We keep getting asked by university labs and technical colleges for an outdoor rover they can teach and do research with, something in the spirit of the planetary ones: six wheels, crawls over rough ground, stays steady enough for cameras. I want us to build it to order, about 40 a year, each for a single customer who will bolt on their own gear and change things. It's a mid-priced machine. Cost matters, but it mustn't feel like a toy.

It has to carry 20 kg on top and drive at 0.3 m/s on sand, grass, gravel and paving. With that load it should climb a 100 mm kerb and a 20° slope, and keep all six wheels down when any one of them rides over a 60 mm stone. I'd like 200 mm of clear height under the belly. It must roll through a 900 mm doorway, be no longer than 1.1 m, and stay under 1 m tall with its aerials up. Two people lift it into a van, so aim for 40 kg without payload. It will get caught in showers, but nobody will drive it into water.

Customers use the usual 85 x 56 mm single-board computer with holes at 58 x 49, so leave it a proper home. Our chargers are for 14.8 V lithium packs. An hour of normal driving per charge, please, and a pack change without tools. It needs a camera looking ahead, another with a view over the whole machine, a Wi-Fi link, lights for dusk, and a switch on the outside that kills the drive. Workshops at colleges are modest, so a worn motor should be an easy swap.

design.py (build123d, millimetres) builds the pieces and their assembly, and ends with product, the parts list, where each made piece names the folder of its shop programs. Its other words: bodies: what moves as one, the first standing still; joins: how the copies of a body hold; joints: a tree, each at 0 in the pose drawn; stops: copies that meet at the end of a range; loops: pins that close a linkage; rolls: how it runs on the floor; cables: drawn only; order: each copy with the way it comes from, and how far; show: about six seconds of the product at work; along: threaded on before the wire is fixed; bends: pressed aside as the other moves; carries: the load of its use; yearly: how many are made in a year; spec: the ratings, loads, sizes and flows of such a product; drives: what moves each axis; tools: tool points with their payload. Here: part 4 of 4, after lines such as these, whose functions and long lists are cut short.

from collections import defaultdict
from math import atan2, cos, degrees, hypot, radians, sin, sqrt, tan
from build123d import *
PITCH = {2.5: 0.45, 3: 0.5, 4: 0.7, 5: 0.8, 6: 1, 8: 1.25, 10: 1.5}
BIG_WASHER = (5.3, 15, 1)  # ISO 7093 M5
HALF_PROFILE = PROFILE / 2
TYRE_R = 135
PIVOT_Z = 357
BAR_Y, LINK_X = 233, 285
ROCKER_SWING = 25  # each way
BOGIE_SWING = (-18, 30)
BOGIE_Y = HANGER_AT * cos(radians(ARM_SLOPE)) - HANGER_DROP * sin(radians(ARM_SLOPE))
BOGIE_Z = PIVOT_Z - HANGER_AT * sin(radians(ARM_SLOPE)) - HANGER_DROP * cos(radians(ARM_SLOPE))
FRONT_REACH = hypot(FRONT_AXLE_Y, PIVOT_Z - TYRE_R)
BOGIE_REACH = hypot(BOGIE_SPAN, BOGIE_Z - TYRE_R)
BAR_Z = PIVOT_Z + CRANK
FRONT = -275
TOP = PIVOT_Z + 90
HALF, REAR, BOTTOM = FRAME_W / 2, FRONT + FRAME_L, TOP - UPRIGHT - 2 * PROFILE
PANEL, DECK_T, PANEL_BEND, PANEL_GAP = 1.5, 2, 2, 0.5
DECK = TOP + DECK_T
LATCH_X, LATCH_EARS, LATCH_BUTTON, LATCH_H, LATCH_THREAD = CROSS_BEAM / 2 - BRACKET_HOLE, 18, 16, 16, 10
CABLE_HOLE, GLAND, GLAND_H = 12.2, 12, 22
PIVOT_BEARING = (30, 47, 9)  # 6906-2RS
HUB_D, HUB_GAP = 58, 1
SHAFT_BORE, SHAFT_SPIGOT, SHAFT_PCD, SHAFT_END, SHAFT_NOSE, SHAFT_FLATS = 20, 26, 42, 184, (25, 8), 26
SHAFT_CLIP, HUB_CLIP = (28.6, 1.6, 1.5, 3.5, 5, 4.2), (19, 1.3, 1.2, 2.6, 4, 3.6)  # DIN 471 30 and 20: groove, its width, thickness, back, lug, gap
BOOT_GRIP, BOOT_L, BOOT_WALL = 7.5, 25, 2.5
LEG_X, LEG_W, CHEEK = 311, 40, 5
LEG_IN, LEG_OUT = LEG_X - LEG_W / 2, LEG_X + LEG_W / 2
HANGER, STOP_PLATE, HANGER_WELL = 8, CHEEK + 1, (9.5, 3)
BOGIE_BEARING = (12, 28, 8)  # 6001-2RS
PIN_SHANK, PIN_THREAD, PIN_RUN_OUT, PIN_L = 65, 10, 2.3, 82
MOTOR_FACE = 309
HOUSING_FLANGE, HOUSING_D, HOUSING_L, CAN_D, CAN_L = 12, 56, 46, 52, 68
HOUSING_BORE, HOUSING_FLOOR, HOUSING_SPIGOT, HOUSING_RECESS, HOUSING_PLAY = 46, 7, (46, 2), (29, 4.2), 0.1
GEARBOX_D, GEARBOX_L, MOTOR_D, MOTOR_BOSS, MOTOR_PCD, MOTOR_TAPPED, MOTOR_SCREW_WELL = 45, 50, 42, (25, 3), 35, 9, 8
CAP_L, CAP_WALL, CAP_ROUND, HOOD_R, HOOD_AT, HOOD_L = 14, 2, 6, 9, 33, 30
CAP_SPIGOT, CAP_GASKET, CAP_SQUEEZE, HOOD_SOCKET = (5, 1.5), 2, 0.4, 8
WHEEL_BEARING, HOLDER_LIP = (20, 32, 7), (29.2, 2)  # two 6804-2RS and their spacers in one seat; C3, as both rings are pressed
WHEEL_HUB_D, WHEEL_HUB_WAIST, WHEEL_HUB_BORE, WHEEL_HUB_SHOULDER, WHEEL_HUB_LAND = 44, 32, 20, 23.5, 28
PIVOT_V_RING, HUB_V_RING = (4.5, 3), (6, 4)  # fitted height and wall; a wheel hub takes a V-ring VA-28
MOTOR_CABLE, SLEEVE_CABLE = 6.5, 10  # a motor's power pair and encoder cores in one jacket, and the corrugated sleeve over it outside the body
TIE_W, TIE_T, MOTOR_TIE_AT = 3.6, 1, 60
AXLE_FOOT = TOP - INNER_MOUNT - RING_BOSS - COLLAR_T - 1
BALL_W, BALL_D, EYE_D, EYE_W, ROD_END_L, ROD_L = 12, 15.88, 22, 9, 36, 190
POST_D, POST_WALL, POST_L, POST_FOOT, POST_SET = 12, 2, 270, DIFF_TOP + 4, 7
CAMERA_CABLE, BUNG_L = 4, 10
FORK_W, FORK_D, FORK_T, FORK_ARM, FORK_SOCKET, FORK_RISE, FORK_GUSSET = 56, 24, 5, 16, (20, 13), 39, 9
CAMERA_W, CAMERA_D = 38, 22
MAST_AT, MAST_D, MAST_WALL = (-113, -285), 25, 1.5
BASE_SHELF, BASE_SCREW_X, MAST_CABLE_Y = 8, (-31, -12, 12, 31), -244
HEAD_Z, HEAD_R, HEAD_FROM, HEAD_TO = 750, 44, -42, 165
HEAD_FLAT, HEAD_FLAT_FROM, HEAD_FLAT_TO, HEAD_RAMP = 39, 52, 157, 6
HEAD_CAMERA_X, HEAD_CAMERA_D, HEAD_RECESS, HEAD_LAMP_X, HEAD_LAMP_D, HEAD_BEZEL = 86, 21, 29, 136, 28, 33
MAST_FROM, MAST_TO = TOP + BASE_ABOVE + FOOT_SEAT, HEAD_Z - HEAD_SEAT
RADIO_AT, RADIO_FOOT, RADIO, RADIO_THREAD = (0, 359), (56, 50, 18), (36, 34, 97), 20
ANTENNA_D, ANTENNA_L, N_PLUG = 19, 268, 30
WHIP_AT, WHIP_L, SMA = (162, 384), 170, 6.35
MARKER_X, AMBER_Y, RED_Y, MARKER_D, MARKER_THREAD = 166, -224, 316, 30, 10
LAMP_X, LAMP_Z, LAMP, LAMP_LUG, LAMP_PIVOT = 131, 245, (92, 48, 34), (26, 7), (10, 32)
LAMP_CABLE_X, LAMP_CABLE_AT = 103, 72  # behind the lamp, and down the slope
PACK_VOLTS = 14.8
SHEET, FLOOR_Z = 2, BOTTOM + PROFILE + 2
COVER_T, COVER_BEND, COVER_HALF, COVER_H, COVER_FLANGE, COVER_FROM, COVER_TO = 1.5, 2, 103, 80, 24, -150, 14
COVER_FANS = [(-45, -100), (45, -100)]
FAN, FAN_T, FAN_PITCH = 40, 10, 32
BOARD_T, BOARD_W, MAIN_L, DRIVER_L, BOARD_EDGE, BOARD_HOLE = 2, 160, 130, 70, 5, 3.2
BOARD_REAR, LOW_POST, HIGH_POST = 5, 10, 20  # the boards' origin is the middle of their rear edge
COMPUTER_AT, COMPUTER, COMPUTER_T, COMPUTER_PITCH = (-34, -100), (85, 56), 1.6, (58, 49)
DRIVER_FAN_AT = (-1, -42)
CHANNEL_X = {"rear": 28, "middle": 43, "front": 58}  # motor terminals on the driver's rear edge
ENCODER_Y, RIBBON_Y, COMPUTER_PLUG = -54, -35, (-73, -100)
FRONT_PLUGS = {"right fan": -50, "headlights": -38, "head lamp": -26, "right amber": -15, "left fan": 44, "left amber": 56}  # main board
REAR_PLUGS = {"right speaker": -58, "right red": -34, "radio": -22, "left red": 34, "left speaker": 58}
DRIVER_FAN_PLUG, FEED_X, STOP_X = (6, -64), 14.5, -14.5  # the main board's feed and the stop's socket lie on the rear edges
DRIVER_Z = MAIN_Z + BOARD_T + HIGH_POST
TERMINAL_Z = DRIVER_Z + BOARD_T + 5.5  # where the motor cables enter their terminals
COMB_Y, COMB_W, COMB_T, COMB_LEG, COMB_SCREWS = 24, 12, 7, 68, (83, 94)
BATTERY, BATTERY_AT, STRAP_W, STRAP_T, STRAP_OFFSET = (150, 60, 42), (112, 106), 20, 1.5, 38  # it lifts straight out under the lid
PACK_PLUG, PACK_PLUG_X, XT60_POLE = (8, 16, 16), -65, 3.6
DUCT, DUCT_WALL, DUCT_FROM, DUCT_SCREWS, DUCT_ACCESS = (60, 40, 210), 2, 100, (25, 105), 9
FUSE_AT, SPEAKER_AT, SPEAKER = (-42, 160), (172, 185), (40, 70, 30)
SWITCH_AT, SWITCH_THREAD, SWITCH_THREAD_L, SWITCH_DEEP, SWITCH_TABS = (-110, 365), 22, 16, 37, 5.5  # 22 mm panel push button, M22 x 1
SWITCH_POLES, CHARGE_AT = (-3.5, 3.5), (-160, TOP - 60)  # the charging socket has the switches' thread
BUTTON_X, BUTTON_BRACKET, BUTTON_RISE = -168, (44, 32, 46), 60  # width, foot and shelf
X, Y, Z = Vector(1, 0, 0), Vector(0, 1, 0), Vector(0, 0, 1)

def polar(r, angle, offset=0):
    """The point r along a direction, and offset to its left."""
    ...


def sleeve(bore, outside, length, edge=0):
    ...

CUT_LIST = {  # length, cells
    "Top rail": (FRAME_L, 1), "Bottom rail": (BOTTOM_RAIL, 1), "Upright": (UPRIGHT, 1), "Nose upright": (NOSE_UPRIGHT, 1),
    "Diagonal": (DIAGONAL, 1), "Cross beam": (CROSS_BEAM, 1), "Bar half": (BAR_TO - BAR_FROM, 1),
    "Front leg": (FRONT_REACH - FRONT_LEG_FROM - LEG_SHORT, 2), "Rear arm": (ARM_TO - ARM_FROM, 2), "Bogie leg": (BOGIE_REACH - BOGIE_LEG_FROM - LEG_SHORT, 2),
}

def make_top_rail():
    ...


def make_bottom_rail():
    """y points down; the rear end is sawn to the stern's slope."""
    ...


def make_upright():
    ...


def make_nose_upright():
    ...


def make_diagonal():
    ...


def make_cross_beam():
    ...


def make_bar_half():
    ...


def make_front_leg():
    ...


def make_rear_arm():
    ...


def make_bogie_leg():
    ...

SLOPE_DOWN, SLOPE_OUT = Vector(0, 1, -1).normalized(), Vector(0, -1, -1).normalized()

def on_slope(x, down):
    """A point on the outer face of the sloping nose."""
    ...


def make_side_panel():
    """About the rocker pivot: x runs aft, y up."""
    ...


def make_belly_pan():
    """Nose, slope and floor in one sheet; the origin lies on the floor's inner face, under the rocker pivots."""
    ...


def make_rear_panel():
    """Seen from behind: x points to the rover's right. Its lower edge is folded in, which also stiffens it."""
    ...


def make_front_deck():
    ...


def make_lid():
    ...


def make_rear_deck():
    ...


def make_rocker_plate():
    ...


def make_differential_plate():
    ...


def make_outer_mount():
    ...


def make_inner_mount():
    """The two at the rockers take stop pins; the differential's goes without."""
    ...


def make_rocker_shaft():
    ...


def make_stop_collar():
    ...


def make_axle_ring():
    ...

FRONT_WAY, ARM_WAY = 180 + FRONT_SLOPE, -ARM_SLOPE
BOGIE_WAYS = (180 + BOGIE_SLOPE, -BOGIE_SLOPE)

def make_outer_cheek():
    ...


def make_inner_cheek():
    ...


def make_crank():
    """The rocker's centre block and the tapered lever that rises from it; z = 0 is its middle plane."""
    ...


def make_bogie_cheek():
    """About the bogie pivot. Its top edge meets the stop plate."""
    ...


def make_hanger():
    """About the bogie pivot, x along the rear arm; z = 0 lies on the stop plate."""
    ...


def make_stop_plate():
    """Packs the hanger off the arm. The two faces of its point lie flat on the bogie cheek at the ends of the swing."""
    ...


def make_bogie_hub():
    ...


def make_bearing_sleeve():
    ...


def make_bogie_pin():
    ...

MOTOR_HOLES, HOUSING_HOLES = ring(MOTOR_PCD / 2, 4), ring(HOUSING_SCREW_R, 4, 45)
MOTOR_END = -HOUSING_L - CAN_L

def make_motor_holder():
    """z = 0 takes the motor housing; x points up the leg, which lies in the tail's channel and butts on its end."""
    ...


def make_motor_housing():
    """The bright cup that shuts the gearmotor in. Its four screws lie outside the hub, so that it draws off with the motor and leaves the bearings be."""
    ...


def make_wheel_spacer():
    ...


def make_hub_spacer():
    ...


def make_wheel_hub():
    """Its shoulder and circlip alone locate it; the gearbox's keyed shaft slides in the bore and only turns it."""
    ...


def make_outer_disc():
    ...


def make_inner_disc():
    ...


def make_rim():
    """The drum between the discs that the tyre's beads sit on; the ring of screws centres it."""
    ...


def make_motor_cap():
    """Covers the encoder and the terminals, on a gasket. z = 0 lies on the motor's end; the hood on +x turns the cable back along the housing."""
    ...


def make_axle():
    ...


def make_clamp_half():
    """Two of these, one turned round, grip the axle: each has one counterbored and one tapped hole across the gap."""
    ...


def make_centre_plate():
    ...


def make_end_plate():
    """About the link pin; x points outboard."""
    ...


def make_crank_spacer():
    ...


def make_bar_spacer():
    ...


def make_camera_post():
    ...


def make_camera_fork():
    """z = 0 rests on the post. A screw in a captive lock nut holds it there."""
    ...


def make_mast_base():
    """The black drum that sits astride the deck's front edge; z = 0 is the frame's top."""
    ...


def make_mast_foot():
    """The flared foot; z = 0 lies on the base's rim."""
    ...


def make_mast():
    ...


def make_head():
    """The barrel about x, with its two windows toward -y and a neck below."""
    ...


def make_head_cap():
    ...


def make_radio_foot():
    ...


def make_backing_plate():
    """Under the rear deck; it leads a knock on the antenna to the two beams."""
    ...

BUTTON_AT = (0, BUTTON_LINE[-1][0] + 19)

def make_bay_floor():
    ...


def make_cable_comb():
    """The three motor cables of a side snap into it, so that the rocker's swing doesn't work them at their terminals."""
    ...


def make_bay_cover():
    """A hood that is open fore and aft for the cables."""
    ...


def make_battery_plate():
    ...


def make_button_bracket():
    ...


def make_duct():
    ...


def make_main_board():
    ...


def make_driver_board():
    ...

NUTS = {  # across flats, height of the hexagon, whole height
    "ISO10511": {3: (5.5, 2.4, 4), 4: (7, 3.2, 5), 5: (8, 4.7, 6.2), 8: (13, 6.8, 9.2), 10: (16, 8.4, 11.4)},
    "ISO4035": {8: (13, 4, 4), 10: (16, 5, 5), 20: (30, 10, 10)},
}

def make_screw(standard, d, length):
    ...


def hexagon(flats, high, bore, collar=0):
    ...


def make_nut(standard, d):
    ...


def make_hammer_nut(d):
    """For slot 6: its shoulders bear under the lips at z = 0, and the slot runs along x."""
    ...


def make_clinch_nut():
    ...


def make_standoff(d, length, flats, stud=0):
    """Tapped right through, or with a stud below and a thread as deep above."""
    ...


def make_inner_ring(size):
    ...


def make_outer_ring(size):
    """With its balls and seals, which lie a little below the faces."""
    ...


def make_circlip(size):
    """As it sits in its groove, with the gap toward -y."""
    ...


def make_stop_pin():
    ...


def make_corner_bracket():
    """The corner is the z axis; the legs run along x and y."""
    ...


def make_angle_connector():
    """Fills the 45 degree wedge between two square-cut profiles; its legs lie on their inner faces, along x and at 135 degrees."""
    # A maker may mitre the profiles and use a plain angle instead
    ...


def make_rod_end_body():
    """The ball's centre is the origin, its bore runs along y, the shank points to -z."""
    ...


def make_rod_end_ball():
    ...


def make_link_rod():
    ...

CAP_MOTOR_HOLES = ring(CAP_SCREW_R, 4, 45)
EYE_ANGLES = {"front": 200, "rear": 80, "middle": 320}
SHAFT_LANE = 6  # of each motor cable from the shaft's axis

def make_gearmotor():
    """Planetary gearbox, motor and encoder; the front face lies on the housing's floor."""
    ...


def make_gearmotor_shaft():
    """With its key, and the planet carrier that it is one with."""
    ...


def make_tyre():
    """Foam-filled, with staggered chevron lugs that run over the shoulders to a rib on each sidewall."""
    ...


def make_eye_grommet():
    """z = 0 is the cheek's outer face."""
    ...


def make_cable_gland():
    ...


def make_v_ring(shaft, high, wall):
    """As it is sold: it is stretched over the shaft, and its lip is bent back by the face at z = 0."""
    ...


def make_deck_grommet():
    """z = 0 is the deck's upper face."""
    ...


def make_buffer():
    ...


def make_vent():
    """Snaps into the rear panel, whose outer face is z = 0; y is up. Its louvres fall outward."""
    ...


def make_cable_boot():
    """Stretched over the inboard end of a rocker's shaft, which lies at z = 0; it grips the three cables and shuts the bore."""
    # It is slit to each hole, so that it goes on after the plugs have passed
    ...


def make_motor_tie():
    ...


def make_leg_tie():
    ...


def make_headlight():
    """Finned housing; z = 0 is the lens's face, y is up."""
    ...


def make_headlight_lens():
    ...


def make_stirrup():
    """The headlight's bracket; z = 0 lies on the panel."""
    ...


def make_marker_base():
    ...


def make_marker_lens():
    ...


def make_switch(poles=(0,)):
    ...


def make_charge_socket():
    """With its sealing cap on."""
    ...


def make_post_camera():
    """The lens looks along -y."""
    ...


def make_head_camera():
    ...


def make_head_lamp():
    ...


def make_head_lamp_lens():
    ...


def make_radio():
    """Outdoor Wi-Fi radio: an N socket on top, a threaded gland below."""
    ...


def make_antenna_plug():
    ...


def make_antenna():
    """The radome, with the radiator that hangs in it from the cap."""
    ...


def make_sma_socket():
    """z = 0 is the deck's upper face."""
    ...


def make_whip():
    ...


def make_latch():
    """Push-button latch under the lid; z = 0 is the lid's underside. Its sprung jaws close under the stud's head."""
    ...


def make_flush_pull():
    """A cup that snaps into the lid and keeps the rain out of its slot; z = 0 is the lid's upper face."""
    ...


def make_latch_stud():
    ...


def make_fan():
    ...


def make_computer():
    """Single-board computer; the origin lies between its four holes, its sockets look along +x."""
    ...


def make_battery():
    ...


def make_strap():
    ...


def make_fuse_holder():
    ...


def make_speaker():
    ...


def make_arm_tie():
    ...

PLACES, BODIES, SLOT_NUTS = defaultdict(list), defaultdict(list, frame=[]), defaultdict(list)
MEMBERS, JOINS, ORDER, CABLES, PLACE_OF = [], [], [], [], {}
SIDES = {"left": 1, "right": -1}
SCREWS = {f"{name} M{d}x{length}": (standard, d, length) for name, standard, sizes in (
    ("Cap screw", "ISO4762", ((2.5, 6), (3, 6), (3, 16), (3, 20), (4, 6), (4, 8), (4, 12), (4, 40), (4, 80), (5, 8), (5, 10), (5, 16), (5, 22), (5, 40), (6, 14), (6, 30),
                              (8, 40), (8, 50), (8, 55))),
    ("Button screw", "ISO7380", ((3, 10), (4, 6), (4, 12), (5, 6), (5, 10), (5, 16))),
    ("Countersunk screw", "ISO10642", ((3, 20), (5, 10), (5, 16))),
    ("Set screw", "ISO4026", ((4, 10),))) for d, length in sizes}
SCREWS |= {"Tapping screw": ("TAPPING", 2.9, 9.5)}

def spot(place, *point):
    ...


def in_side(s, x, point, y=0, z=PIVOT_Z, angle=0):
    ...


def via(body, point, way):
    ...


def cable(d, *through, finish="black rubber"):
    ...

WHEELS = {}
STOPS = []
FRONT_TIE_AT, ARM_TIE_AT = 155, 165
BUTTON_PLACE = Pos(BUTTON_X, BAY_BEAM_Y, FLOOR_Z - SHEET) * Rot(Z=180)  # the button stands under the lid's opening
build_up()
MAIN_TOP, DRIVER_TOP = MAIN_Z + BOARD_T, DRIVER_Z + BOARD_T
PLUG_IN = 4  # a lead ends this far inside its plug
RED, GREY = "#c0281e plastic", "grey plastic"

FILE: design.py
def motor_cable(side, s, which, eye_angle, outside):
    """From the driver's terminal through the rocker's shaft and eye, along the legs, to the hood of the motor's cap; it is sleeved from the crank on."""
    w, rocker, out = WHEELS[f"{side} {which} wheel"], side + " rocker", X * s
    x, lane = s * CHANNEL_X[which], polar(SHAFT_LANE, eye_angle)
    hood = (w["at"][1], TYRE_R, w["hood"])
    lead(2.5, (x, BOARD_REAR + 1.5, DRIVER_TOP + 7), (0, -0.1, 1), (x, BOARD_REAR + ENCODER_Y / 2, DRIVER_TOP + 22), -Y, (x, BOARD_REAR + ENCODER_Y, DRIVER_TOP + 7), -Z)
    sleeved = [via(rocker, in_side(s, LEG_X, lane), out), *outside, via(w["on"], in_side(s, MOTOR_FACE - MOTOR_TIE_AT, (HOOD_AT, 0), *hood), -out)]
    cable(MOTOR_CABLE,
          via("frame", (x, BOARD_REAR + 0.5, TERMINAL_Z), Y), via("frame", (x, COMB_Y + COMB_W / 2 + 1, TERMINAL_Z), Y),
          via("frame", (x + s * 10, 65, 324), (s * 0.35, 0.1, 0.93)),
          via("frame", (x / 2 + s * 74, 34 + lane[0], PIVOT_Z + lane[1]), (s * 0.62, -0.78, 0.08)),
          via(rocker, in_side(s, SHAFT_END + BOOT_GRIP - BOOT_L - 1, lane), out), *sleeved,
          via(w["on"], in_side(s, MOTOR_FACE + MOTOR_END - CAP_WALL - MOTOR_CABLE / 2, (HOOD_AT, 0), *hood), -out))
    cable(SLEEVE_CABLE, *sleeved, via(w["on"], in_side(s, MOTOR_FACE + MOTOR_END + HOOD_L - CAP_L - HOOD_SOCKET + 1, (HOOD_AT, 0), *hood), -out))


def motor_cables(side, s):
    rocker, swinging, on_top = side + " rocker", side + " bogie", HALF_PROFILE + SLEEVE_CABLE / 2 + 0.5

    def along(body, angle, origin=(0, PIVOT_Z), up=1):
        """Points given by x, the distance along a leg and the height over its middle, and their directions likewise."""
        return lambda x, run, rise, way: via(body, in_side(s, x, (run, up * rise), *origin, angle), (s * way[0], *polar(way[1], angle, up * way[2])))

    front, arm = along(rocker, FRONT_WAY, up=-1), along(rocker, ARM_WAY)
    middle, rear = along(swinging, BOGIE_WAYS[0], (BOGIE_Y, BOGIE_Z), -1), along(swinging, BOGIE_WAYS[1], (BOGIE_Y, BOGIE_Z))
    beside = LEG_OUT + SLEEVE_CABLE / 2 + 0.5
    motor_cable(side, s, "front", EYE_ANGLES["front"], [
        front(348, 44, 12, (0, 1, 0.25)), front(333, 100, 24, (-0.5, 1, 0)), front(LEG_X, FRONT_TIE_AT, on_top, (0, 1, 0)), front(LEG_X, FRONT_TIE_AT + 20, on_top, (0, 1, 0)),
        front(300, FRONT_REACH - 92, 62, (-0.15, 1, 0.3)), front(280, FRONT_REACH - 38, 48, (-0.45, 0.45, -0.8))])
    motor_cable(side, s, "middle", EYE_ANGLES["middle"], [
        arm(348, 46, -10, (0, 1, 0)), arm(347, 118, -6, (-0.1, 1, 0)), arm(beside, ARM_TIE_AT, -5.2, (0, 1, 0)), arm(333, 200, -44, (-0.25, 0, -1)),
        middle(314, 105, 22, (-0.1, 1, -0.15)), middle(300, BOGIE_REACH - 50, 46, (-0.2, 1, 0.3)), middle(279, BOGIE_REACH + 8, 42, (-0.6, 0.7, -0.5))])
    motor_cable(side, s, "rear", EYE_ANGLES["rear"], [
        arm(349, 36, 16, (0, 1, -0.1)), arm(347, 118, 6, (-0.1, 1, -0.05)), arm(beside, ARM_TIE_AT, 5.2, (0, 1, 0)), arm(357, 225, 2, (0.25, 1, -0.1)),
        arm(364, 296, -26, (-0.1, 0.55, -0.85)), rear(320, 108, 26, (-0.6, 0.8, 0)), rear(296, BOGIE_REACH - 62, 50, (-0.2, 1, 0.25)), rear(276, BOGIE_REACH - 27, 40, (-0.6, 0.3, -0.7))])


def lead(d, *points, finish="black rubber"):
    """A cable that stays on the frame: points and directions in turn."""
    cable(d, *[via("frame", p, way) for p, way in zip(points[::2], points[1::2])], finish=finish)


def duct(x, high, way=-Y):
    """A lane through the duct, forward or aft."""
    mouths = [(x, DUCT_FROM + DUCT[2] + 4, FLOOR_Z + high), way, (x, DUCT_FROM - 4, FLOOR_Z + high), way]
    return mouths if way.Y < 0 else mouths[2:] + mouths[:2]


def plug(name):
    """The end of a cable in its socket on the main board."""
    if name in FRONT_PLUGS:
        return (FRONT_PLUGS[name], BOARD_REAR - MAIN_L + PLUG_IN, MAIN_TOP + 3.5), Y
    return (REAR_PLUGS[name], BOARD_REAR - PLUG_IN, MAIN_TOP + 3.5), -Y


def power_leads():
    """4 mm2 silicone wire from the pack by fuse and main switch to the driver board; 1.5 mm2 on to the main board, and from the charging socket."""
    pack, fuse = Vector(BATTERY_AT[0] + PACK_PLUG_X, BATTERY_AT[1], FLOOR_Z + BATTERY[2] + PACK_PLUG[2]), Vector(FUSE_AT[0] - 17, FUSE_AT[1] + 6, FLOOR_Z + 26)
    power, stop = (Vector(SWITCH_AT[0], SWITCH_AT[1] + y, DECK - SWITCH_DEEP) for y in SWITCH_POLES)
    socket, inlet, tab = Vector(CHARGE_AT[0], REAR + PANEL - SWITCH_THREAD_L - 7, CHARGE_AT[1]), Vector(0, BOARD_REAR, DRIVER_TOP + 4), X * SWITCH_TABS
    lead(4.2, pack + Y * XT60_POLE, Z, (0, 132, 335), (-1, 0.45, 0), fuse - Y * 9, -Z, finish=RED)
    lead(4.2, fuse + Y * 9, Z, (-78, 255, 322), (-0.25, 1, 0.1), power - tab, Z, finish=RED)
    lead(4.2, power + tab, -Z, (-55, 360, 335), (0.6, -0.1, -0.8), *duct(XT60_POLE, 29), inlet + X * XT60_POLE, -Y, finish=RED)
    lead(4.2, pack - Y * XT60_POLE, Z, (25, 88, 330), (-0.8, -0.6, 0), (-XT60_POLE, 45, 296), (0, -1, -0.5), inlet - X * XT60_POLE, -Y)
    for s in (1, -1):
        lead(2, stop + tab * s, -Z, (-70 + 3 * s, 370, 332), (0.5, -0.1, -0.8), *duct(STOP_X + 1.25 * s, 29), (STOP_X + 1.25 * s, BOARD_REAR - PLUG_IN, DRIVER_TOP + 3.5), -Y)
    for s, finish in ((-1, RED), (1, "black rubber")):
        x = FEED_X + 2 * s
        lead(3, (x, BOARD_REAR - 2 * PLUG_IN, DRIVER_TOP + 4), Y, (x, BOARD_REAR + 12, (MAIN_TOP + DRIVER_TOP) / 2 + 4), -Z, (x, BOARD_REAR - 2 * PLUG_IN, MAIN_TOP + 4), -Y, finish=finish)
    lead(3, socket - tab, -Y, (-100, 250, 335), (0.4, -1, -0.2), fuse + Vector(-4, 9, 0), -Z, finish=RED)
    lead(3, socket + tab, -Y, (-60, 250, 362), (0.6, -1, -0.1), (30, 120, 345), (0.6, -0.7, -0.3), pack - Y * XT60_POLE, -Z)


def lamp_leads():
    tab = spot(BUTTON_PLACE, *BUTTON_AT, BUTTON_RISE + SHEET - SWITCH_DEEP + 3) + X * 2.4
    lead(4, tab + Y * SWITCH_TABS, X, (-122, -142, 270), (0.5, -0.85, 0), (-70, -172, 268), (1, 0, -0.1), *plug("headlights"))
    for s, over in ((-1, [(-135, -145, 290), (0.6, -0.6, 0.5), (-108, -180, 298), (0.3, -0.9, -0.3)]), (1, [(-128, -158, 280), (0.6, -0.8, 0.1), (60, -178, 308), X])):
        hole = on_slope(s * LAMP_CABLE_X, LAMP_CABLE_AT)
        lead(4, tab - Y * SWITCH_TABS, X, *over, hole - SLOPE_OUT * (PANEL + GLAND_H + 1), SLOPE_OUT, hole + SLOPE_OUT * 6, SLOPE_OUT, (s * LAMP_CABLE_X, FRONT - PANEL + LAMP[2], LAMP_Z - 3), (0, -1, -0.4))
    for side, s in SIDES.items():
        lead(2.5, (s * MARKER_X, AMBER_Y, DECK - 14), -Z, (s * 110, -200, 345), (-s * 0.6, 0.2, -0.8), *plug(side + " amber"))
        lead(2.5, (s * MARKER_X, RED_Y, DECK - 14), -Z, (s * 85, 348, 315), (-s * 0.7, 0, -0.7), *duct(s * 22, 13), *plug(side + " red"))


def down_the_mast(x):
    """From the head's neck to the body."""
    x += MAST_AT[0]
    return [(x, MAST_AT[1], HEAD_Z - HEAD_R + 4), -Z, (x, MAST_AT[1], MAST_FROM + 6), -Z, (x, MAST_AT[1] + 20, DECK + BASE_SHELF + 11), (0, 1, -0.1),
            (x, MAST_CABLE_Y, DECK + 2), -Z, (x, MAST_CABLE_Y + 2, TOP - 30), (0, 0.15, -1)]


def signal_leads():
    computer = Vector(COMPUTER_AT[0], COMPUTER_AT[1] + BOARD_REAR, DRIVER_Z + COMPUTER_T)
    sockets, window = computer + Vector(54.5, 0, 8), Vector(MAST_AT[0], MAST_AT[1] - HEAD_FLAT, HEAD_Z)
    cable(CAMERA_CABLE, via("bar", (0, BAR_Y, POST_FOOT + POST_L + FORK_RISE - CAMERA_W / 2), -Z), via("bar", (0, BAR_Y, AXLE_FOOT - 4), -Z), via("frame", (10, 170, 345), (0.15, -1, -0.2)),
          via("frame", (34, COVER_TO, 319), -Y), via("frame", (56, -66, 306), (0.2, -1, -0.3)), via("frame", sockets - Y, -X))
    lead(CAMERA_CABLE, window + Vector(HEAD_CAMERA_X, 34, 0), Y, window + Vector(55, 58, 0), -X, *down_the_mast(1.7), (-20, -178, 318), (1, 0.3, -0.4), (46, -138, 293), (0.3, 1, -0.1), sockets - Y * 19, -X)
    lead(3, window + Vector(HEAD_LAMP_X, 28, 0), Y, window + Vector(80, 66, 6), -X, window + Vector(22, 52, -2), (-1, -0.4, -0.5), *down_the_mast(-2), (-70, -200, 310), (0.4, 0.4, -0.8), *plug("head lamp"))
    gland = Vector(*RADIO_AT, TOP - 13)
    lead(5, gland + X * 3, -Z, (8, 357, 325), (0, -0.1, -1), *duct(12, 29), (13, COVER_TO, 316), (0.1, -1, 0.1), (30, -30, 319), (0.5, -1, 0), (46, -60, 299), (0, -1, -0.6), sockets + Y * 18, -X, finish=GREY)
    lead(3, gland - X * 3, -Z, (-8, 361, 315), (0, -0.1, -1), *duct(-12, 13), *plug("radio"))
    aerial = Vector(*RADIO_AT, DECK + RADIO_FOOT[2] + RADIO[2])
    lead(2.5, aerial + Z * 10, Z, aerial + Z * 2 * N_PLUG, Z)  # the coaxial feed from the N connector to the radiator
    lead(2.5, (*WHIP_AT, TOP - 12), -Z, (80, 366, 325), (-0.7, -0.2, -0.6), *duct(21, 29), (-12, COVER_TO, 320), (-0.4, -1, 0), (-50, -45, 316), (-0.4, -1, -0.2), computer + Vector(-22, 0, 0), -Z)
    lead(3, computer + Vector(-18, 24.5, 8.5), Z, computer + Vector(-30, 14, 20), (-1, -0.8, 0), (COMPUTER_PLUG[0] - 1, COMPUTER_PLUG[1] + BOARD_REAR + 2, DRIVER_TOP), -Z,
         (COMPUTER_PLUG[0], COMPUTER_PLUG[1] + BOARD_REAR, MAIN_TOP + 7), -Z)
    edge, y = BOARD_W / 2, BOARD_REAR + RIBBON_Y
    lead(1, (edge - 7, y, MAIN_TOP + 4.5), X, (edge + 14, y, (MAIN_TOP + DRIVER_TOP) / 2 + 4.5), Z, (edge - 7, y, DRIVER_TOP + 4.5), -X, finish=GREY)
    lead(2, (DRIVER_FAN_PLUG[0] - 8, BOARD_REAR + DRIVER_FAN_AT[1] - FAN / 2, DRIVER_TOP + HIGH_POST + FAN_T / 2), -Y,
         (DRIVER_FAN_PLUG[0] - 2, BOARD_REAR - DRIVER_L - 1, DRIVER_TOP + HIGH_POST - 2), (0.4, 0, -1), (DRIVER_FAN_PLUG[0], DRIVER_FAN_PLUG[1] + BOARD_REAR, DRIVER_TOP + 7), -Z)
    for side, s in SIDES.items():
        x, y = s * COVER_FANS[1][0], COVER_FANS[1][1] - FAN / 2
        lead(2, (x, y, FLOOR_Z + COVER_H - COVER_T - FAN_T / 2), -Y, (x + s * 6, y - 34, 290), -Z, *plug(side + " fan"))
        lead(2.5, (s * SPEAKER_AT[0], SPEAKER_AT[1] - SPEAKER[1] / 2, FLOOR_Z + 12), -Y, (s * 197, 138, 258), -Y, (s * 197, 74, 258), -Y, (s * 120, 58, 258), (-s, -0.1, 0), (s * 59, 30, MAIN_TOP + 3.5), (-s * 0.1, -1, 0), *plug(side + " speaker"))


def wiring():
    for side, s in SIDES.items():
        motor_cables(side, s)
    power_leads()
    lamp_leads()
    signal_leads()


wiring()


def copies(piece, shape):
    return [place * shape for place in PLACES[piece]]


if __name__ == "__main__":
    assembly = Compound(children=[
        *copies("Top rail", make_top_rail()),  # Top rail
        *copies("Bottom rail", make_bottom_rail()),  # Bottom rail
        *copies("Upright", make_upright()),  # Upright
        *copies("Nose upright", make_nose_upright()),  # Nose upright
        *copies("Diagonal", make_diagonal()),  # Diagonal
        *copies("Cross beam", make_cross_beam()),  # Cross beam
        *copies("Bar half", make_bar_half()),  # Bar half
        *copies("Front leg", make_front_leg()),  # Front leg
        *copies("Rear arm", make_rear_arm()),  # Rear arm
        *copies("Bogie leg", make_bogie_leg()),  # Bogie leg
        *copies("Side panel", make_side_panel()),  # Side panel
        *copies("Belly pan", make_belly_pan()),  # Belly pan
        *copies("Rear panel", make_rear_panel()),  # Rear panel
        *copies("Front deck", make_front_deck()),  # Front deck
        *copies("Lid", make_lid()),  # Lid
        *copies("Rear deck", make_rear_deck()),  # Rear deck
        *copies("Rocker plate", make_rocker_plate()),  # Rocker plate
        *copies("Differential plate", make_differential_plate()),  # Differential plate
        *copies("Outer mount", make_outer_mount()),  # Outer mount
        *copies("Inner mount", make_inner_mount()),  # Inner mount
        *copies("Rocker shaft", make_rocker_shaft()),  # Rocker shaft
        *copies("Stop collar", make_stop_collar()),  # Stop collar
        *copies("Axle ring", make_axle_ring()),  # Axle ring
        *copies("Outer cheek", make_outer_cheek()),  # Outer cheek
        *copies("Inner cheek", make_inner_cheek()),  # Inner cheek
        *copies("Crank", make_crank()),  # Crank
        *copies("Bogie cheek", make_bogie_cheek()),  # Bogie cheek
        *copies("Hanger", make_hanger()),  # Hanger
        *copies("Stop plate", make_stop_plate()),  # Stop plate
        *copies("Bogie hub", make_bogie_hub()),  # Bogie hub
        *copies("Motor holder", make_motor_holder()),  # Motor holder
        *copies("Motor housing", make_motor_housing()),  # Motor housing
        *copies("Wheel hub", make_wheel_hub()),  # Wheel hub
        *copies("Axle", make_axle()),  # Axle
        *copies("Clamp half", make_clamp_half()),  # Clamp half
        *copies("Centre plate", make_centre_plate()),  # Centre plate
        *copies("End plate", make_end_plate()),  # End plate
        *copies("Wheel spacer", make_wheel_spacer()),  # Wheel spacer
        *copies("Hub spacer", make_hub_spacer()),  # Hub spacer
        *copies("Backing plate", make_backing_plate()),  # Backing plate
        *copies("Camera post", make_camera_post()),  # Camera post
        *copies("Bearing sleeve", make_bearing_sleeve()),  # Bearing sleeve
        *copies("Bogie pin", make_bogie_pin()),  # Bogie pin
        *copies("Crank spacer", make_crank_spacer()),  # Crank spacer
        *copies("Bar spacer", make_bar_spacer()),  # Bar spacer
        *copies("Outer disc", make_outer_disc()),  # Outer disc
        *copies("Inner disc", make_inner_disc()),  # Inner disc
        *copies("Mast", make_mast()),  # Mast
        *copies("Motor cap", make_motor_cap()),  # Motor cap
        *copies("Camera fork", make_camera_fork()),  # Camera fork
        *copies("Mast base", make_mast_base()),  # Mast base
        *copies("Radio foot", make_radio_foot()),  # Radio foot
        *copies("Cable comb", make_cable_comb()),  # Cable comb
        *copies("Mast foot", make_mast_foot()),  # Mast foot
        *copies("Head", make_head()),  # Head
        *copies("Head cap", make_head_cap()),  # Head cap
        *copies("Bay floor", make_bay_floor()),  # Bay floor
        *copies("Bay cover", make_bay_cover()),  # Bay cover
        *copies("Battery plate", make_battery_plate()),  # Battery plate
        *copies("Button bracket", make_button_bracket()),  # Button bracket
        *copies("Rim", make_rim()),  # Rim
        *copies("Duct", make_duct()),  # Duct
        *copies("Main board", make_main_board()),  # Main board
        *copies("Driver board", make_driver_board()),  # Driver board
        *copies("Cap screw M2.5x6", make_screw("ISO4762", 2.5, 6)),  # Cap screw M2.5x6
        *copies("Cap screw M3x6", make_screw("ISO4762", 3, 6)),  # Cap screw M3x6
        *copies("Cap screw M3x16", make_screw("ISO4762", 3, 16)),  # Cap screw M3x16
        *copies("Cap screw M3x20", make_screw("ISO4762", 3, 20)),  # Cap screw M3x20
        *copies("Cap screw M4x6", make_screw("ISO4762", 4, 6)),  # Cap screw M4x6
        *copies("Cap screw M4x8", make_screw("ISO4762", 4, 8)),  # Cap screw M4x8
        *copies("Cap screw M4x12", make_screw("ISO4762", 4, 12)),  # Cap screw M4x12
        *copies("Cap screw M4x40", make_screw("ISO4762", 4, 40)),  # Cap screw M4x40
        *copies("Cap screw M4x80", make_screw("ISO4762", 4, 80)),  # Cap screw M4x80
        *copies("Cap screw M5x8", make_screw("ISO4762", 5, 8)),  # Cap screw M5x8
        *copies("Cap screw M5x10", make_screw("ISO4762", 5, 10)),  # Cap screw M5x10
        *copies("Cap screw M5x16", make_screw("ISO4762", 5, 16)),  # Cap screw M5x16
        *copies("Cap screw M5x22", make_screw("ISO4762", 5, 22)),  # Cap screw M5x22
        *copies("Cap screw M5x40", make_screw("ISO4762", 5, 40)),  # Cap screw M5x40
        *copies("Cap screw M6x14", make_screw("ISO4762", 6, 14)),  # Cap screw M6x14
        *copies("Cap screw M6x30", make_screw("ISO4762", 6, 30)),  # Cap screw M6x30
        *copies("Cap screw M8x40", make_screw("ISO4762", 8, 40)),  # Cap screw M8x40
        *copies("Cap screw M8x50", make_screw("ISO4762", 8, 50)),  # Cap screw M8x50
        *copies("Cap screw M8x55", make_screw("ISO4762", 8, 55)),  # Cap screw M8x55
        *copies("Button screw M3x10", make_screw("ISO7380", 3, 10)),  # Button screw M3x10
        *copies("Button screw M4x6", make_screw("ISO7380", 4, 6)),  # Button screw M4x6
        *copies("Button screw M4x12", make_screw("ISO7380", 4, 12)),  # Button screw M4x12
        *copies("Button screw M5x6", make_screw("ISO7380", 5, 6)),  # Button screw M5x6
        *copies("Button screw M5x10", make_screw("ISO7380", 5, 10)),  # Button screw M5x10
        *copies("Button screw M5x16", make_screw("ISO7380", 5, 16)),  # Button screw M5x16
        *copies("Countersunk screw M3x20", make_screw("ISO10642", 3, 20)),  # Countersunk screw M3x20
        *copies("Countersunk screw M5x10", make_screw("ISO10642", 5, 10)),  # Countersunk screw M5x10
        *copies("Countersunk screw M5x16", make_screw("ISO10642", 5, 16)),  # Countersunk screw M5x16
        *copies("Set screw M4x10", make_screw("ISO4026", 4, 10)),  # Set screw M4x10
        *copies("Tapping screw", make_screw("TAPPING", 2.9, 9.5)),  # Tapping screw
        *copies("Lock nut M3", make_nut("ISO10511", 3)),  # Lock nut M3
        *copies("Lock nut M4", make_nut("ISO10511", 4)),  # Lock nut M4
        *copies("Lock nut M5", make_nut("ISO10511", 5)),  # Lock nut M5
        *copies("Lock nut M8", make_nut("ISO10511", 8)),  # Lock nut M8
        *copies("Lock nut M10", make_nut("ISO10511", 10)),  # Lock nut M10
        *copies("Hammer nut M4", make_hammer_nut(4)),  # Hammer nut M4
        *copies("Hammer nut M5", make_hammer_nut(5)),  # Hammer nut M5
        *copies("Pivot bearing inner ring", make_inner_ring(PIVOT_BEARING)),  # Pivot bearing inner ring
        *copies("Pivot bearing outer ring", make_outer_ring(PIVOT_BEARING)),  # Pivot bearing outer ring
        *copies("Bogie bearing inner ring", make_inner_ring(BOGIE_BEARING)),  # Bogie bearing inner ring
        *copies("Bogie bearing outer ring", make_outer_ring(BOGIE_BEARING)),  # Bogie bearing outer ring
        *copies("Wheel bearing inner ring", make_inner_ring(WHEEL_BEARING)),  # Wheel bearing inner ring
        *copies("Wheel bearing outer ring", make_outer_ring(WHEEL_BEARING)),  # Wheel bearing outer ring
        *copies("Standoff M3x10", make_standoff(3, LOW_POST, 5.5)),  # Standoff M3x10
        *copies("Standoff M3x20", make_standoff(3, HIGH_POST, 5.5)),  # Standoff M3x20
        *copies("Standoff M2.5x20", make_standoff(2.5, HIGH_POST, 5)),  # Standoff M2.5x20
        *copies("Amber marker", make_marker_base()),  # Amber marker
        *copies("Amber marker lens", make_marker_lens()),  # Amber marker lens
        *copies("Red marker", make_marker_base()),  # Red marker
        *copies("Red marker lens", make_marker_lens()),  # Red marker lens
        *copies("Jam nut M8", make_nut("ISO4035", 8)),  # Jam nut M8
        *copies("Thin nut M10", make_nut("ISO4035", 10)),  # Thin nut M10
        *copies("Clinch nut M4", make_clinch_nut()),  # Clinch nut M4
        *copies("Cable gland", make_cable_gland()),  # Cable gland
        *copies("Link rod", make_link_rod()),  # Link rod
        *copies("Corner bracket", make_corner_bracket()),  # Corner bracket
        *copies("Angle connector", make_angle_connector()),  # Angle connector
        *copies("Stud standoff M3x20", make_standoff(3, HIGH_POST, 5.5, 6)),  # Stud standoff M3x20
        *copies("Large washer M5", sleeve(*BIG_WASHER)),  # Large washer M5
        *copies("Shim", sleeve(BOGIE_BEARING[0] + 0.05, 18, STOP_PLATE - CHEEK)),  # Shim
        *copies("Stop pin", make_stop_pin()),  # Stop pin
        *copies("Shaft circlip", make_circlip(SHAFT_CLIP)),  # Shaft circlip
        *copies("Hub circlip", make_circlip(HUB_CLIP)),  # Hub circlip
        *copies("Rod end", make_rod_end_body()),  # Rod end
        *copies("Rod end ball", make_rod_end_ball()),  # Rod end ball
        *copies("Gearmotor", make_gearmotor()),  # Gearmotor
        *copies("Gearmotor shaft", make_gearmotor_shaft()),  # Gearmotor shaft
        *copies("Tyre", make_tyre()),  # Tyre
        *copies("Eye grommet", make_eye_grommet()),  # Eye grommet
        *copies("Gland nut", hexagon(18, 5, GLAND)),  # Gland nut
        *copies("Pivot seal", make_v_ring(HUB_D, *PIVOT_V_RING)),  # Pivot seal
        *copies("Hub seal", make_v_ring(WHEEL_HUB_LAND, *HUB_V_RING)),  # Hub seal
        *copies("Cap gasket", sleeve(HOUSING_BORE, CAN_D, CAP_GASKET)),  # Cap gasket
        *copies("Deck grommet", make_deck_grommet()),  # Deck grommet
        *copies("Post bung", sleeve(CAMERA_CABLE - 0.2, POST_D - 2 * POST_WALL + 0.4, BUNG_L, 0.5)),  # Post bung
        *copies("Buffer", make_buffer()),  # Buffer
        *copies("Vent", make_vent()),  # Vent
        *copies("Cable boot", make_cable_boot()),  # Cable boot
        *copies("Motor tie", make_motor_tie()),  # Motor tie
        *copies("Leg tie", make_leg_tie()),  # Leg tie
        *copies("Arm tie", make_arm_tie()),  # Arm tie
        *copies("Headlight", make_headlight()),  # Headlight
        *copies("Headlight lens", make_headlight_lens()),  # Headlight lens
        *copies("Headlight stirrup", make_stirrup()),  # Headlight stirrup
        *copies("Main switch", make_switch(SWITCH_POLES)),  # Main switch
        *copies("Light button", make_switch()),  # Light button
        *copies("Charge socket", make_charge_socket()),  # Charge socket
        *copies("Switch nut", hexagon(26, 2.5, SWITCH_THREAD)),  # Switch nut
        *copies("Radio nut", hexagon(24, 3, RADIO_THREAD)),  # Radio nut
        *copies("Flush pull", make_flush_pull()),  # Flush pull
        *copies("Post camera", make_post_camera()),  # Post camera
        *copies("Head camera", make_head_camera()),  # Head camera
        *copies("Head lamp", make_head_lamp()),  # Head lamp
        *copies("Head lamp lens", make_head_lamp_lens()),  # Head lamp lens
        *copies("Radio", make_radio()),  # Radio
        *copies("Antenna plug", make_antenna_plug()),  # Antenna plug
        *copies("Antenna", make_antenna()),  # Antenna
        *copies("SMA socket", make_sma_socket()),  # SMA socket
        *copies("SMA nut", hexagon(8, 2, SMA)),  # SMA nut
        *copies("Whip", make_whip()),  # Whip
        *copies("Latch", make_latch()),  # Latch
        *copies("Latch stud", make_latch_stud()),  # Latch stud
        *copies("Driver fan", make_fan()),  # Driver fan
        *copies("Bay fan", make_fan()),  # Bay fan
        *copies("Computer", make_computer()),  # Computer
        *copies("Battery", make_battery()),  # Battery
        *copies("Battery strap", make_strap()),  # Battery strap
        *copies("Fuse holder", make_fuse_holder()),  # Fuse holder
        *copies("Speaker", make_speaker()),  # Speaker
    ])


def made(name, material, finish, threads=None):
    return {name: {"folder": name.lower().replace(" ", "_"), "material": material, "finish": finish} | ({"threads": threads} if threads else {})}


def bought(name, what, material, finish, grams, threads=None, **more):
    return {name: {"bought": what, "material": material, "finish": finish, "grams": grams} | ({"threads": threads} if threads else {}) | more}


def thread(d, start, end, male=False, pitch=None):
    return {"male": male, "d": d, "pitch": pitch or PITCH[d], "from": list(start), "to": list(end)}


def axial(d, start, end, points=((0, 0),), male=False, pitch=None):
    return [thread(d, (*p, start), (*p, end), male, pitch) for p in points]


ALU, SHEET_ALU, SILVER, WHITE = "aluminium 6061-T6", "aluminium 5052-H32", "aluminium", "#f1f1ed plastic"
MOTOR = "planetary gear motor 45 mm, 12 V, 24 rpm, 8.5 N m at 2.6 A, 15 N m peak, 212:1, two-channel magnetic encoder"
ROD_END = "female rod end M8, right-hand, bore 8, 10 kN"
HEADLIGHT, HEAD_LAMP, ANTENNA = "LED work lamp 10-30 V 9 W, IP67", "LED spot lamp 10-30 V 3 W, 33 mm", "omnidirectional antenna 2.4 GHz, N socket"
BARREL = axial(SWITCH_THREAD, 0, -SWITCH_THREAD_L, male=True, pitch=1)
PIECES = {}
for name in CUT_LIST:
    PIECES |= made(name, "aluminium 6063-T6", SILVER)
for name in ("Side panel", "Belly pan", "Rear panel", "Front deck", "Lid", "Rear deck"):
    PIECES |= made(name, SHEET_ALU, "#f1f1ed paint")
for name in ("Rocker plate", "Differential plate", "Outer mount", "Inner mount", "Rocker shaft", "Stop collar", "Axle ring", "Outer cheek", "Inner cheek", "Crank",
             "Bogie cheek", "Hanger", "Stop plate", "Bogie hub", "Motor holder", "Wheel hub", "Axle", "Clamp half", "Centre plate", "End plate",
             "Motor housing", "Wheel spacer", "Hub spacer", "Backing plate", "Camera post"):
    PIECES |= made(name, ALU, SILVER)
for name in ("Bearing sleeve", "Bogie pin", "Crank spacer", "Bar spacer"):
    PIECES |= made(name, "stainless steel 303", "stainless steel")
for name in ("Outer disc", "Inner disc"):
    PIECES |= made(name, ALU, "#17181a paint")
PIECES |= made("Mast", "aluminium 6063-T6", SILVER)
PIECES |= made("Motor cap", "PA12", "#17181a paint")
for name in ("Camera fork", "Mast base", "Radio foot", "Cable comb"):
    PIECES |= made(name, "PA12", "#17181a plastic")
for name in ("Mast foot", "Head", "Head cap"):
    PIECES |= made(name, "PA12", "#f1f1ed paint")
for name in ("Bay floor", "Bay cover", "Battery plate", "Button bracket"):
    PIECES |= made(name, SHEET_ALU, SILVER)
PIECES |= made("Rim", "PVC", "dark grey plastic") | made("Duct", "PVC", "light grey plastic") | made("Main board", "FR4", "green plastic") | made("Driver board", "FR4", "green plastic")
PIECES["Bogie pin"]["threads"] = axial(PIN_THREAD, -PIN_L, -PIN_SHANK - PIN_RUN_OUT, male=True)
# Screws in tapped metal and in hammer nuts go in with medium thread lock, which no join names
for name, (standard, d, length) in SCREWS.items():
    PIECES[name] = {"bought": f"{standard} {'' if standard == 'TAPPING' else 'M'}{d}x{length}", "finish": "stainless steel"}
for d in NUTS["ISO10511"]:
    PIECES[f"Lock nut M{d}"] = {"bought": f"ISO10511 M{d}", "finish": "stainless steel"}
for d in (4, 5):
    PIECES |= bought(f"Hammer nut M{d}", f"hammer nut for profile 20, slot 6, M{d}, steel", "mild steel", "zinc steel", 1.2, axial(d, 1.3, -3.1))
for name, what, size, grams in (("Pivot", "6906-2RS", PIVOT_BEARING, 46), ("Bogie", "6001-2RS", BOGIE_BEARING, 22), ("Wheel", "6804-2RS C3", WHEEL_BEARING, 18)):
    for part, share in (("inner", 0.3), ("outer", 0.7)):
        PIECES |= bought(f"{name} bearing {part} ring", f"ball bearing {what} {size[0]}x{size[1]}x{size[2]}", "bearing steel", "steel", round(grams * share))
for d, length, flats, grams in ((3, LOW_POST, 5.5, 1.8), (3, HIGH_POST, 5.5, 3.5), (2.5, HIGH_POST, 5, 2.9)):
    PIECES |= bought(f"Standoff M{d}x{length}", f"hexagon standoff M{d} x {length}, female-female, {flats} across flats, brass", "brass", "brass", grams,
                     axial(d, 0, length / 2) + axial(d, length, length / 2))
for colour, finish in (("Amber", "#f59a23 plastic"), ("Red", "#e0201c plastic")):
    what = f"LED marker lamp 10-30 V 0.5 W, {colour.lower()}, M10 stud"
    PIECES |= bought(colour + " marker", what, "ABS", "black plastic", 8, axial(MARKER_THREAD, 0, -14, male=True)) | bought(colour + " marker lens", what, "PC", finish, 3)

PIECES |= {"Jam nut M8": {"bought": "ISO4035 M8"}, "Thin nut M10": {"bought": "ISO4035 M10"},
           "Clinch nut M4": {"bought": "CLINCH M4"}, "Cable gland": {"bought": f"GLAND M{GLAND}", "finish": "black plastic"},
           "Link rod": {"bought": f"ROD M8x{ROD_L}", "material": "alloy steel 42CrMo4", "finish": "zinc steel"}}  # class 10.9: the rover is lifted by its rods
for entry in (
    bought("Corner bracket", "cast corner bracket 20 x 20 for profile 20", "aluminium A380", SILVER, 6),
    bought("Angle connector", "135 degree connector for profile 20", "aluminium A380", SILVER, 14),
    bought("Stud standoff M3x20", "male-female hexagon standoff M3 x 20 + 6, 5.5 across flats, brass", "brass", "brass", 4.5, axial(3, -0.75, -6, male=True) + axial(3, HIGH_POST, HIGH_POST - 6)),
    bought("Stop pin", "hardened dowel pin 10 m6 x 30, steel, ISO 8734", "hardened steel, 60 HRC", "ground steel", 18.5),
    bought("Shaft circlip", "shaft circlip DIN 471 30 x 1.5, groove 28.6 x 1.6", "spring steel", "blackened spring steel", 3.2),
    bought("Hub circlip", "shaft circlip DIN 471 20 x 1.2, groove 19 x 1.3", "spring steel", "blackened spring steel", 1.3),
    bought("Large washer M5", "large or penny washer ISO7093 M5, 15 x 1, zinc steel", "mild steel", "zinc steel", 1.2),
    bought("Shim", "shim ring DIN 988 12 x 18 x 1", "stainless steel", "stainless steel", 1.1),
    bought("Rod end", ROD_END, "zinc steel", "zinc steel", 33, axial(8, -ROD_END_L, 16 - ROD_END_L)),
    bought("Rod end ball", ROD_END, "bearing steel", "chrome", 10),
    bought("Gearmotor", MOTOR, "steel and zinc", "zinc steel", 800,
           axial(4, -HOUSING_FLOOR, -HOUSING_FLOOR - MOTOR_TAPPED, MOTOR_HOLES) + axial(3, MOTOR_END, MOTOR_END + 8, CAP_MOTOR_HOLES)),
    bought("Gearmotor shaft", MOTOR, "steel C45", "steel", 50),
    bought("Tyre", "foam-filled tyre 3.50-4 with chevron tread, 270 x 90, 80 kg", "rubber", "black rubber", 1100),
    bought("Eye grommet", "rubber grommet for a 50 mm hole, three-way, 5 mm panel", "rubber", "black rubber", 12),
    bought("Gland nut", "lock nut M12 x 1.5 for a cable gland, nylon", "pa6", "black plastic", 1, axial(GLAND, 0, 5, pitch=1.5)),
    bought("Pivot seal", "V-ring seal for a 58 mm shaft", "rubber NBR", "black rubber", 3),
    bought("Hub seal", "V-ring seal VA-28 for a 28 mm shaft", "rubber NBR", "black rubber", 2.5),
    bought("Cap gasket", "flat gasket 46 x 52 x 2", "rubber EPDM", "black rubber", 1.1),
    bought("Deck grommet", "rubber grommet for a 12 mm hole, 12 x 8, 2 mm panel", "rubber", "black rubber", 0.95, flexible=True),
    bought("Post bung", "split rubber bung for an 8 mm bore, 4 mm cable", "rubber EPDM", "black rubber", 0.5),
    bought("Buffer", "self-adhesive rubber strip 20 x 5 x 140", "rubber EPDM", "black rubber", 16),
    bought("Vent", "snap-in louvred vent with filter mat, 72 x 72, for a 62.5 cut-out", "ASA", WHITE, 18),
    bought("Cable boot", "split three-way rubber cable boot for a 25 mm tube, 6.5 mm cables", "rubber EPDM", "black rubber", 7),
    bought("Motor tie", "cable tie 3.6 x 300, nylon, 180 N", "pa66", "black plastic", 1.3, flexible=True),
    bought("Leg tie", "cable tie 3.6 x 200, nylon, 180 N", "pa66", "black plastic", 1, flexible=True),
    bought("Arm tie", "cable tie 3.6 x 200, nylon, 180 N", "pa66", "black plastic", 1, flexible=True),
    bought("Headlight", HEADLIGHT, "aluminium A380", "black paint", 170), bought("Headlight lens", HEADLIGHT, "PC", "#fffdf8 plastic", 12),
    bought("Headlight stirrup", "stirrup bracket for a work lamp, 26 mm", "stainless steel", "stainless steel", 18),
    bought("Main switch", "high-current panel push button 22 mm, latching, flush, two-pole, 24 V 30 A", "stainless steel 304", "stainless steel", 36, BARREL),
    bought("Light button", "panel push button 22 mm, latching, flush, 5 A", "stainless steel 304", "stainless steel", 34, BARREL),
    bought("Charge socket", "keyed two-pin charging socket 22 mm with sealing cap and a lead fused at 7.5 A, IP67", "PA6", "black plastic", 25, BARREL),
    bought("Switch nut", "hex lock nut M22x1, 26 across flats, 2.5 high", "brass", "nickel", 4.7, axial(SWITCH_THREAD, 0, 2.5, pitch=1)),
    bought("Radio nut", "hex lock nut M20x1.5, 24 across flats, 3 high", "brass", "nickel", 4.7, axial(RADIO_THREAD, 0, 3, pitch=1.5)),
    bought("Flush pull", "snap-in flush pull for a 90 x 22 slot", "ABS", WHITE, 10),
    bought("Post camera", "USB camera 2 megapixel, 5 V 1 W, 38 mm housing, lead detachable at a 7 mm plug", "aluminium", "black paint", 55,
           [thread(3, (s * CAMERA_W / 2, 0, 0), (s * (CAMERA_W / 2 - 6), 0, 0)) for s in (1, -1)]),
    bought("Head camera", "USB bullet camera 21 mm, 5 V 1 W, lead detachable at a 7 mm plug", "aluminium", "black paint", 30),
    bought("Head lamp", HEAD_LAMP, "aluminium", "black paint", 35), bought("Head lamp lens", HEAD_LAMP, "PC", "#fffdf8 plastic", 2),
    bought("Radio", "outdoor Wi-Fi radio 2.4 GHz, 10-28 V 4 W, Ethernet", "ASA", "#cfd2d0 plastic", 180,
           axial(RADIO_THREAD, 0, -RADIO_FOOT[2] - DECK_T - 13, male=True, pitch=1.5) + axial(16, RADIO[2], RADIO[2] + 10, male=True, pitch=1.058)),  # N connector, 5/8-24
    bought("Antenna plug", ANTENNA, "brass", "nickel", 35, axial(16, 2, 11, pitch=1.058)), bought("Antenna", ANTENNA, "glass fibre", "#a9aeac plastic", 110),
    bought("SMA socket", "SMA bulkhead socket with pigtail", "brass", "brass", 5, axial(SMA, -DECK_T, 8, male=True, pitch=0.706)),  # 1/4-36
    bought("SMA nut", "SMA panel nut 1/4-36", "brass", "brass", 0.5, axial(SMA, 0, 2, pitch=0.706)),
    bought("Whip", "whip antenna 2.4 GHz, SMA plug", "TPE", "black plastic", 18, axial(SMA, 3, 9, pitch=0.706)),
    bought("Latch", "push-button latch with sprung jaws", "acetal", "#f1f1ed plastic", 9),
    bought("Latch stud", "stud M4 for a push-button latch", "stainless steel", "stainless steel", 5, axial(4, 0, -LATCH_THREAD, male=True)),
    bought("Driver fan", "axial fan 40 x 40 x 10, 12 V 0.12 A", "pbt, glass-filled", "black plastic", 17),
    bought("Bay fan", "axial fan 40 x 40 x 10, 5 V 0.15 A", "pbt, glass-filled", "black plastic", 17),
    bought("Computer", "quad-core single-board computer 85 x 56, 5 V 8 W", "FR4", "green plastic", 55),
    bought("Battery", "lithium battery pack 4S 14.8 V 10 Ah, 40 A, with protection board and thermistor", "lithium cells", "#2456a8 plastic", 880),
    bought("Battery strap", "hook-and-loop strap 20 x 400", "nylon webbing", "black fabric", 8, flexible=True),
    bought("Fuse holder", "blade fuse holder with 30 A fuse and plug-in lead", "PA6", "black plastic", 20),
    bought("Speaker", "boxed speaker 3 W 4 ohm", "ABS", "black plastic", 60),
):
    PIECES |= entry

# Nothing holds the bar, rockers and bogies but the ground under the wheels
# The links keep the bar within 12 degrees each way, and tilt their balls by 4 of the 14 degrees that these allow; neither has a range of its own
JOINTS = [{"name": "bar", "type": "hinge", "on": "frame", "moves": "bar", "at": [0, BAR_Y, BAR_Z], "axis": [0, 0, 1], "holds_by": "load"}]
for side, s in SIDES.items():
    JOINTS += [
        {"name": side + " rocker", "type": "hinge", "on": "frame", "moves": side + " rocker", "at": [s * HALF, 0, PIVOT_Z], "axis": [1, 0, 0],
         "range": [-ROCKER_SWING, ROCKER_SWING], "holds_by": "load"},
        {"name": side + " bogie", "type": "hinge", "on": side + " rocker", "moves": side + " bogie", "at": [s * LEG_X, BOGIE_Y, BOGIE_Z], "axis": [1, 0, 0],
         "range": list(BOGIE_SWING), "holds_by": "load"},
        {"name": side + " link", "type": "ball", "on": side + " rocker", "moves": side + " link", "at": [s * LINK_X, 0, BAR_Z], "axis": [0, 1, 0]}]
JOINTS += [{"name": wheel, "type": "hinge", "on": w["on"], "moves": wheel, "at": w["at"], "axis": [1, 0, 0]} for wheel, w in WHEELS.items()]

product = {
    "name": "Six-wheeled rocker-bogie rover",
    "yearly": 40,
    "pieces": PIECES,
    "bodies": BODIES,
    "joins": JOINS,
    "joints": JOINTS,
    "stops": STOPS,
    "bends": [[f"Buffer-{k}", WHEELS[side + " middle wheel"]["housing"]] for k, side in enumerate(SIDES, 1)],
    "loops": [{"between": [side + " link", "bar"], "type": "ball", "at": [s * LINK_X, BAR_Y, BAR_Z], "axis": [0, 0, 1]} for side, s in SIDES.items()],
    "rolls": {"along": [0, -1, 0], "wheels": [[wheel, w["tyre"]] for wheel, w in WHEELS.items()]},
    "drives": [{"joint": wheel, "by": w["motor"], "rated": 8.5, "peak": 15, "speed": 144, "brake": False} for wheel, w in WHEELS.items()],
    "tools": [{"on": "Lid-1", "at": [0, (FRONT + REAR) / 2, DECK], "payload_kg": 20}],  # there is no tool: a payload stands on the lid, or bridges it on the four M5 points
    "carries": [{"on": ["Lid-1"], "newtons": 200}, {"on": [f"Button screw M5x6-{k}" for k in range(1, 5)], "newtons": 200}],
    # Rails:
    #   14.8 V, 30 A: 4S pack with its protection board, 30 A fuse lead, main switch, driver board (27 A peak), and on to the main board (3 A, 7 A fuse).
    #     The charging socket on the rear panel joins between fuse and switch.
    #     The main switch on the rear deck is the stop: one pole cuts everything, the other drops the six brake relays at once.
    #     The motors have no friction brakes. Without power each relay shorts its motor, and the laden rover creeps at about 25 mm/s on 20 degrees;
    #     under power the controller holds it by the encoders. The relays drop too, and the bridges sleep, below 11 V or when braking lifts the rail over 18 V.
    #   5 V, 3 A: step-down converter on the main board, for the computer with its cameras (2 A).
    #   5 V, 3 A: a second one, for the amplifier, the bay fans and the 3.3 V regulator (2 A).
    #   3.3 V, 0.3 A: regulator on the main board, for both microcontrollers, the inertial sensors and the encoders.
    #   12 V, 0.25 A: regulator on the driver board, for its fan and the relays' coils.
    # Loads and inputs:
    #   Six motors, 2.6 A rated and 4.5 A peak: one bridge of four 30 V transistors with a 45 V gate driver and a shunt, 5 A fuse, brake relay and screw terminal each (1-3 right front, middle, rear; 4-6 left).
    #     Each bridge chops its current at a limit that the controller sets, 4.5 A (15 N m) at most, and reports it. 15 N m takes the laden rover up a 125 mm kerb;
    #     in a turn on the spot the limit is 2.6 A (8.5 N m), since more would rear the bogies, so on grippy paving it turns in arcs.
    #   Six encoders: to a keyed socket behind the motor's terminal, and on through the ribbon to the main microcontroller.
    #     A motor's pair and its encoder's four cores share one 6.5 mm cable, whose wire ends and 10 mm plug pass the rocker's shaft one after another.
    #   Headlights 1.2 A: fused 14.8 V socket with a transistor, so that the controller switches them; the light button in series locks them off.
    #     The button breaks the plus core; the minus cores are spliced beside it, and each pair is drawn as one 4 mm cable through the nose's glands
    #   Head lamp 0.2 A: its socket, 3 mm lead up the mast.
    #   Four markers and the radio: 14.8 V sockets on the main board; the rear ones by way of the duct. Speakers: amplifier sockets, 2.5 mm leads.
    #   Bay fans: 5 V sockets on the main board's front edge. Driver fan: 12 V socket on the driver board.
    #     At the main board each kind of lead ends in its own JST plug: lamps XH two-way, bay fans XH three-way, radio XA two-way, speakers PH two-way.
    #   Computer: 5 V, serial link and sound by an eight-core lead; both cameras on its USB sockets, the radio on Ethernet, the whip on its antenna socket.
    #     The cameras' leads are threaded up post and mast by their small plugs.
    "cables": CABLES,
    "order": ORDER,
    "show": [{"light": True, "seconds": 0.5}, {"move": {"roll": 300}, "seconds": 1, "steady": True},
             {"move": {"roll": 600, "left rocker": -8, "left bogie": 8, "right bogie": 4}, "seconds": 1, "steady": True},
             {"move": {"roll": 900, "left rocker": 0, "left bogie": -14, "right bogie": 14}, "seconds": 1, "steady": True},
             {"move": {"roll": 1200, "left rocker": 8, "left bogie": 4, "right bogie": 6}, "seconds": 1, "steady": True},
             {"move": {"roll": 1500, "left rocker": 0, "left bogie": 0, "right bogie": 0}, "seconds": 1, "steady": True}],
    "spec": {"grams": 40000, "size": [900, 950, None], "volts": PACK_VOLTS,
             "loads": [{"on": f"Link rod-{k}", "newtons": 200, "way": [0, 0, 1]} for k in (1, 2)]},  # two people lift it by the rods
}
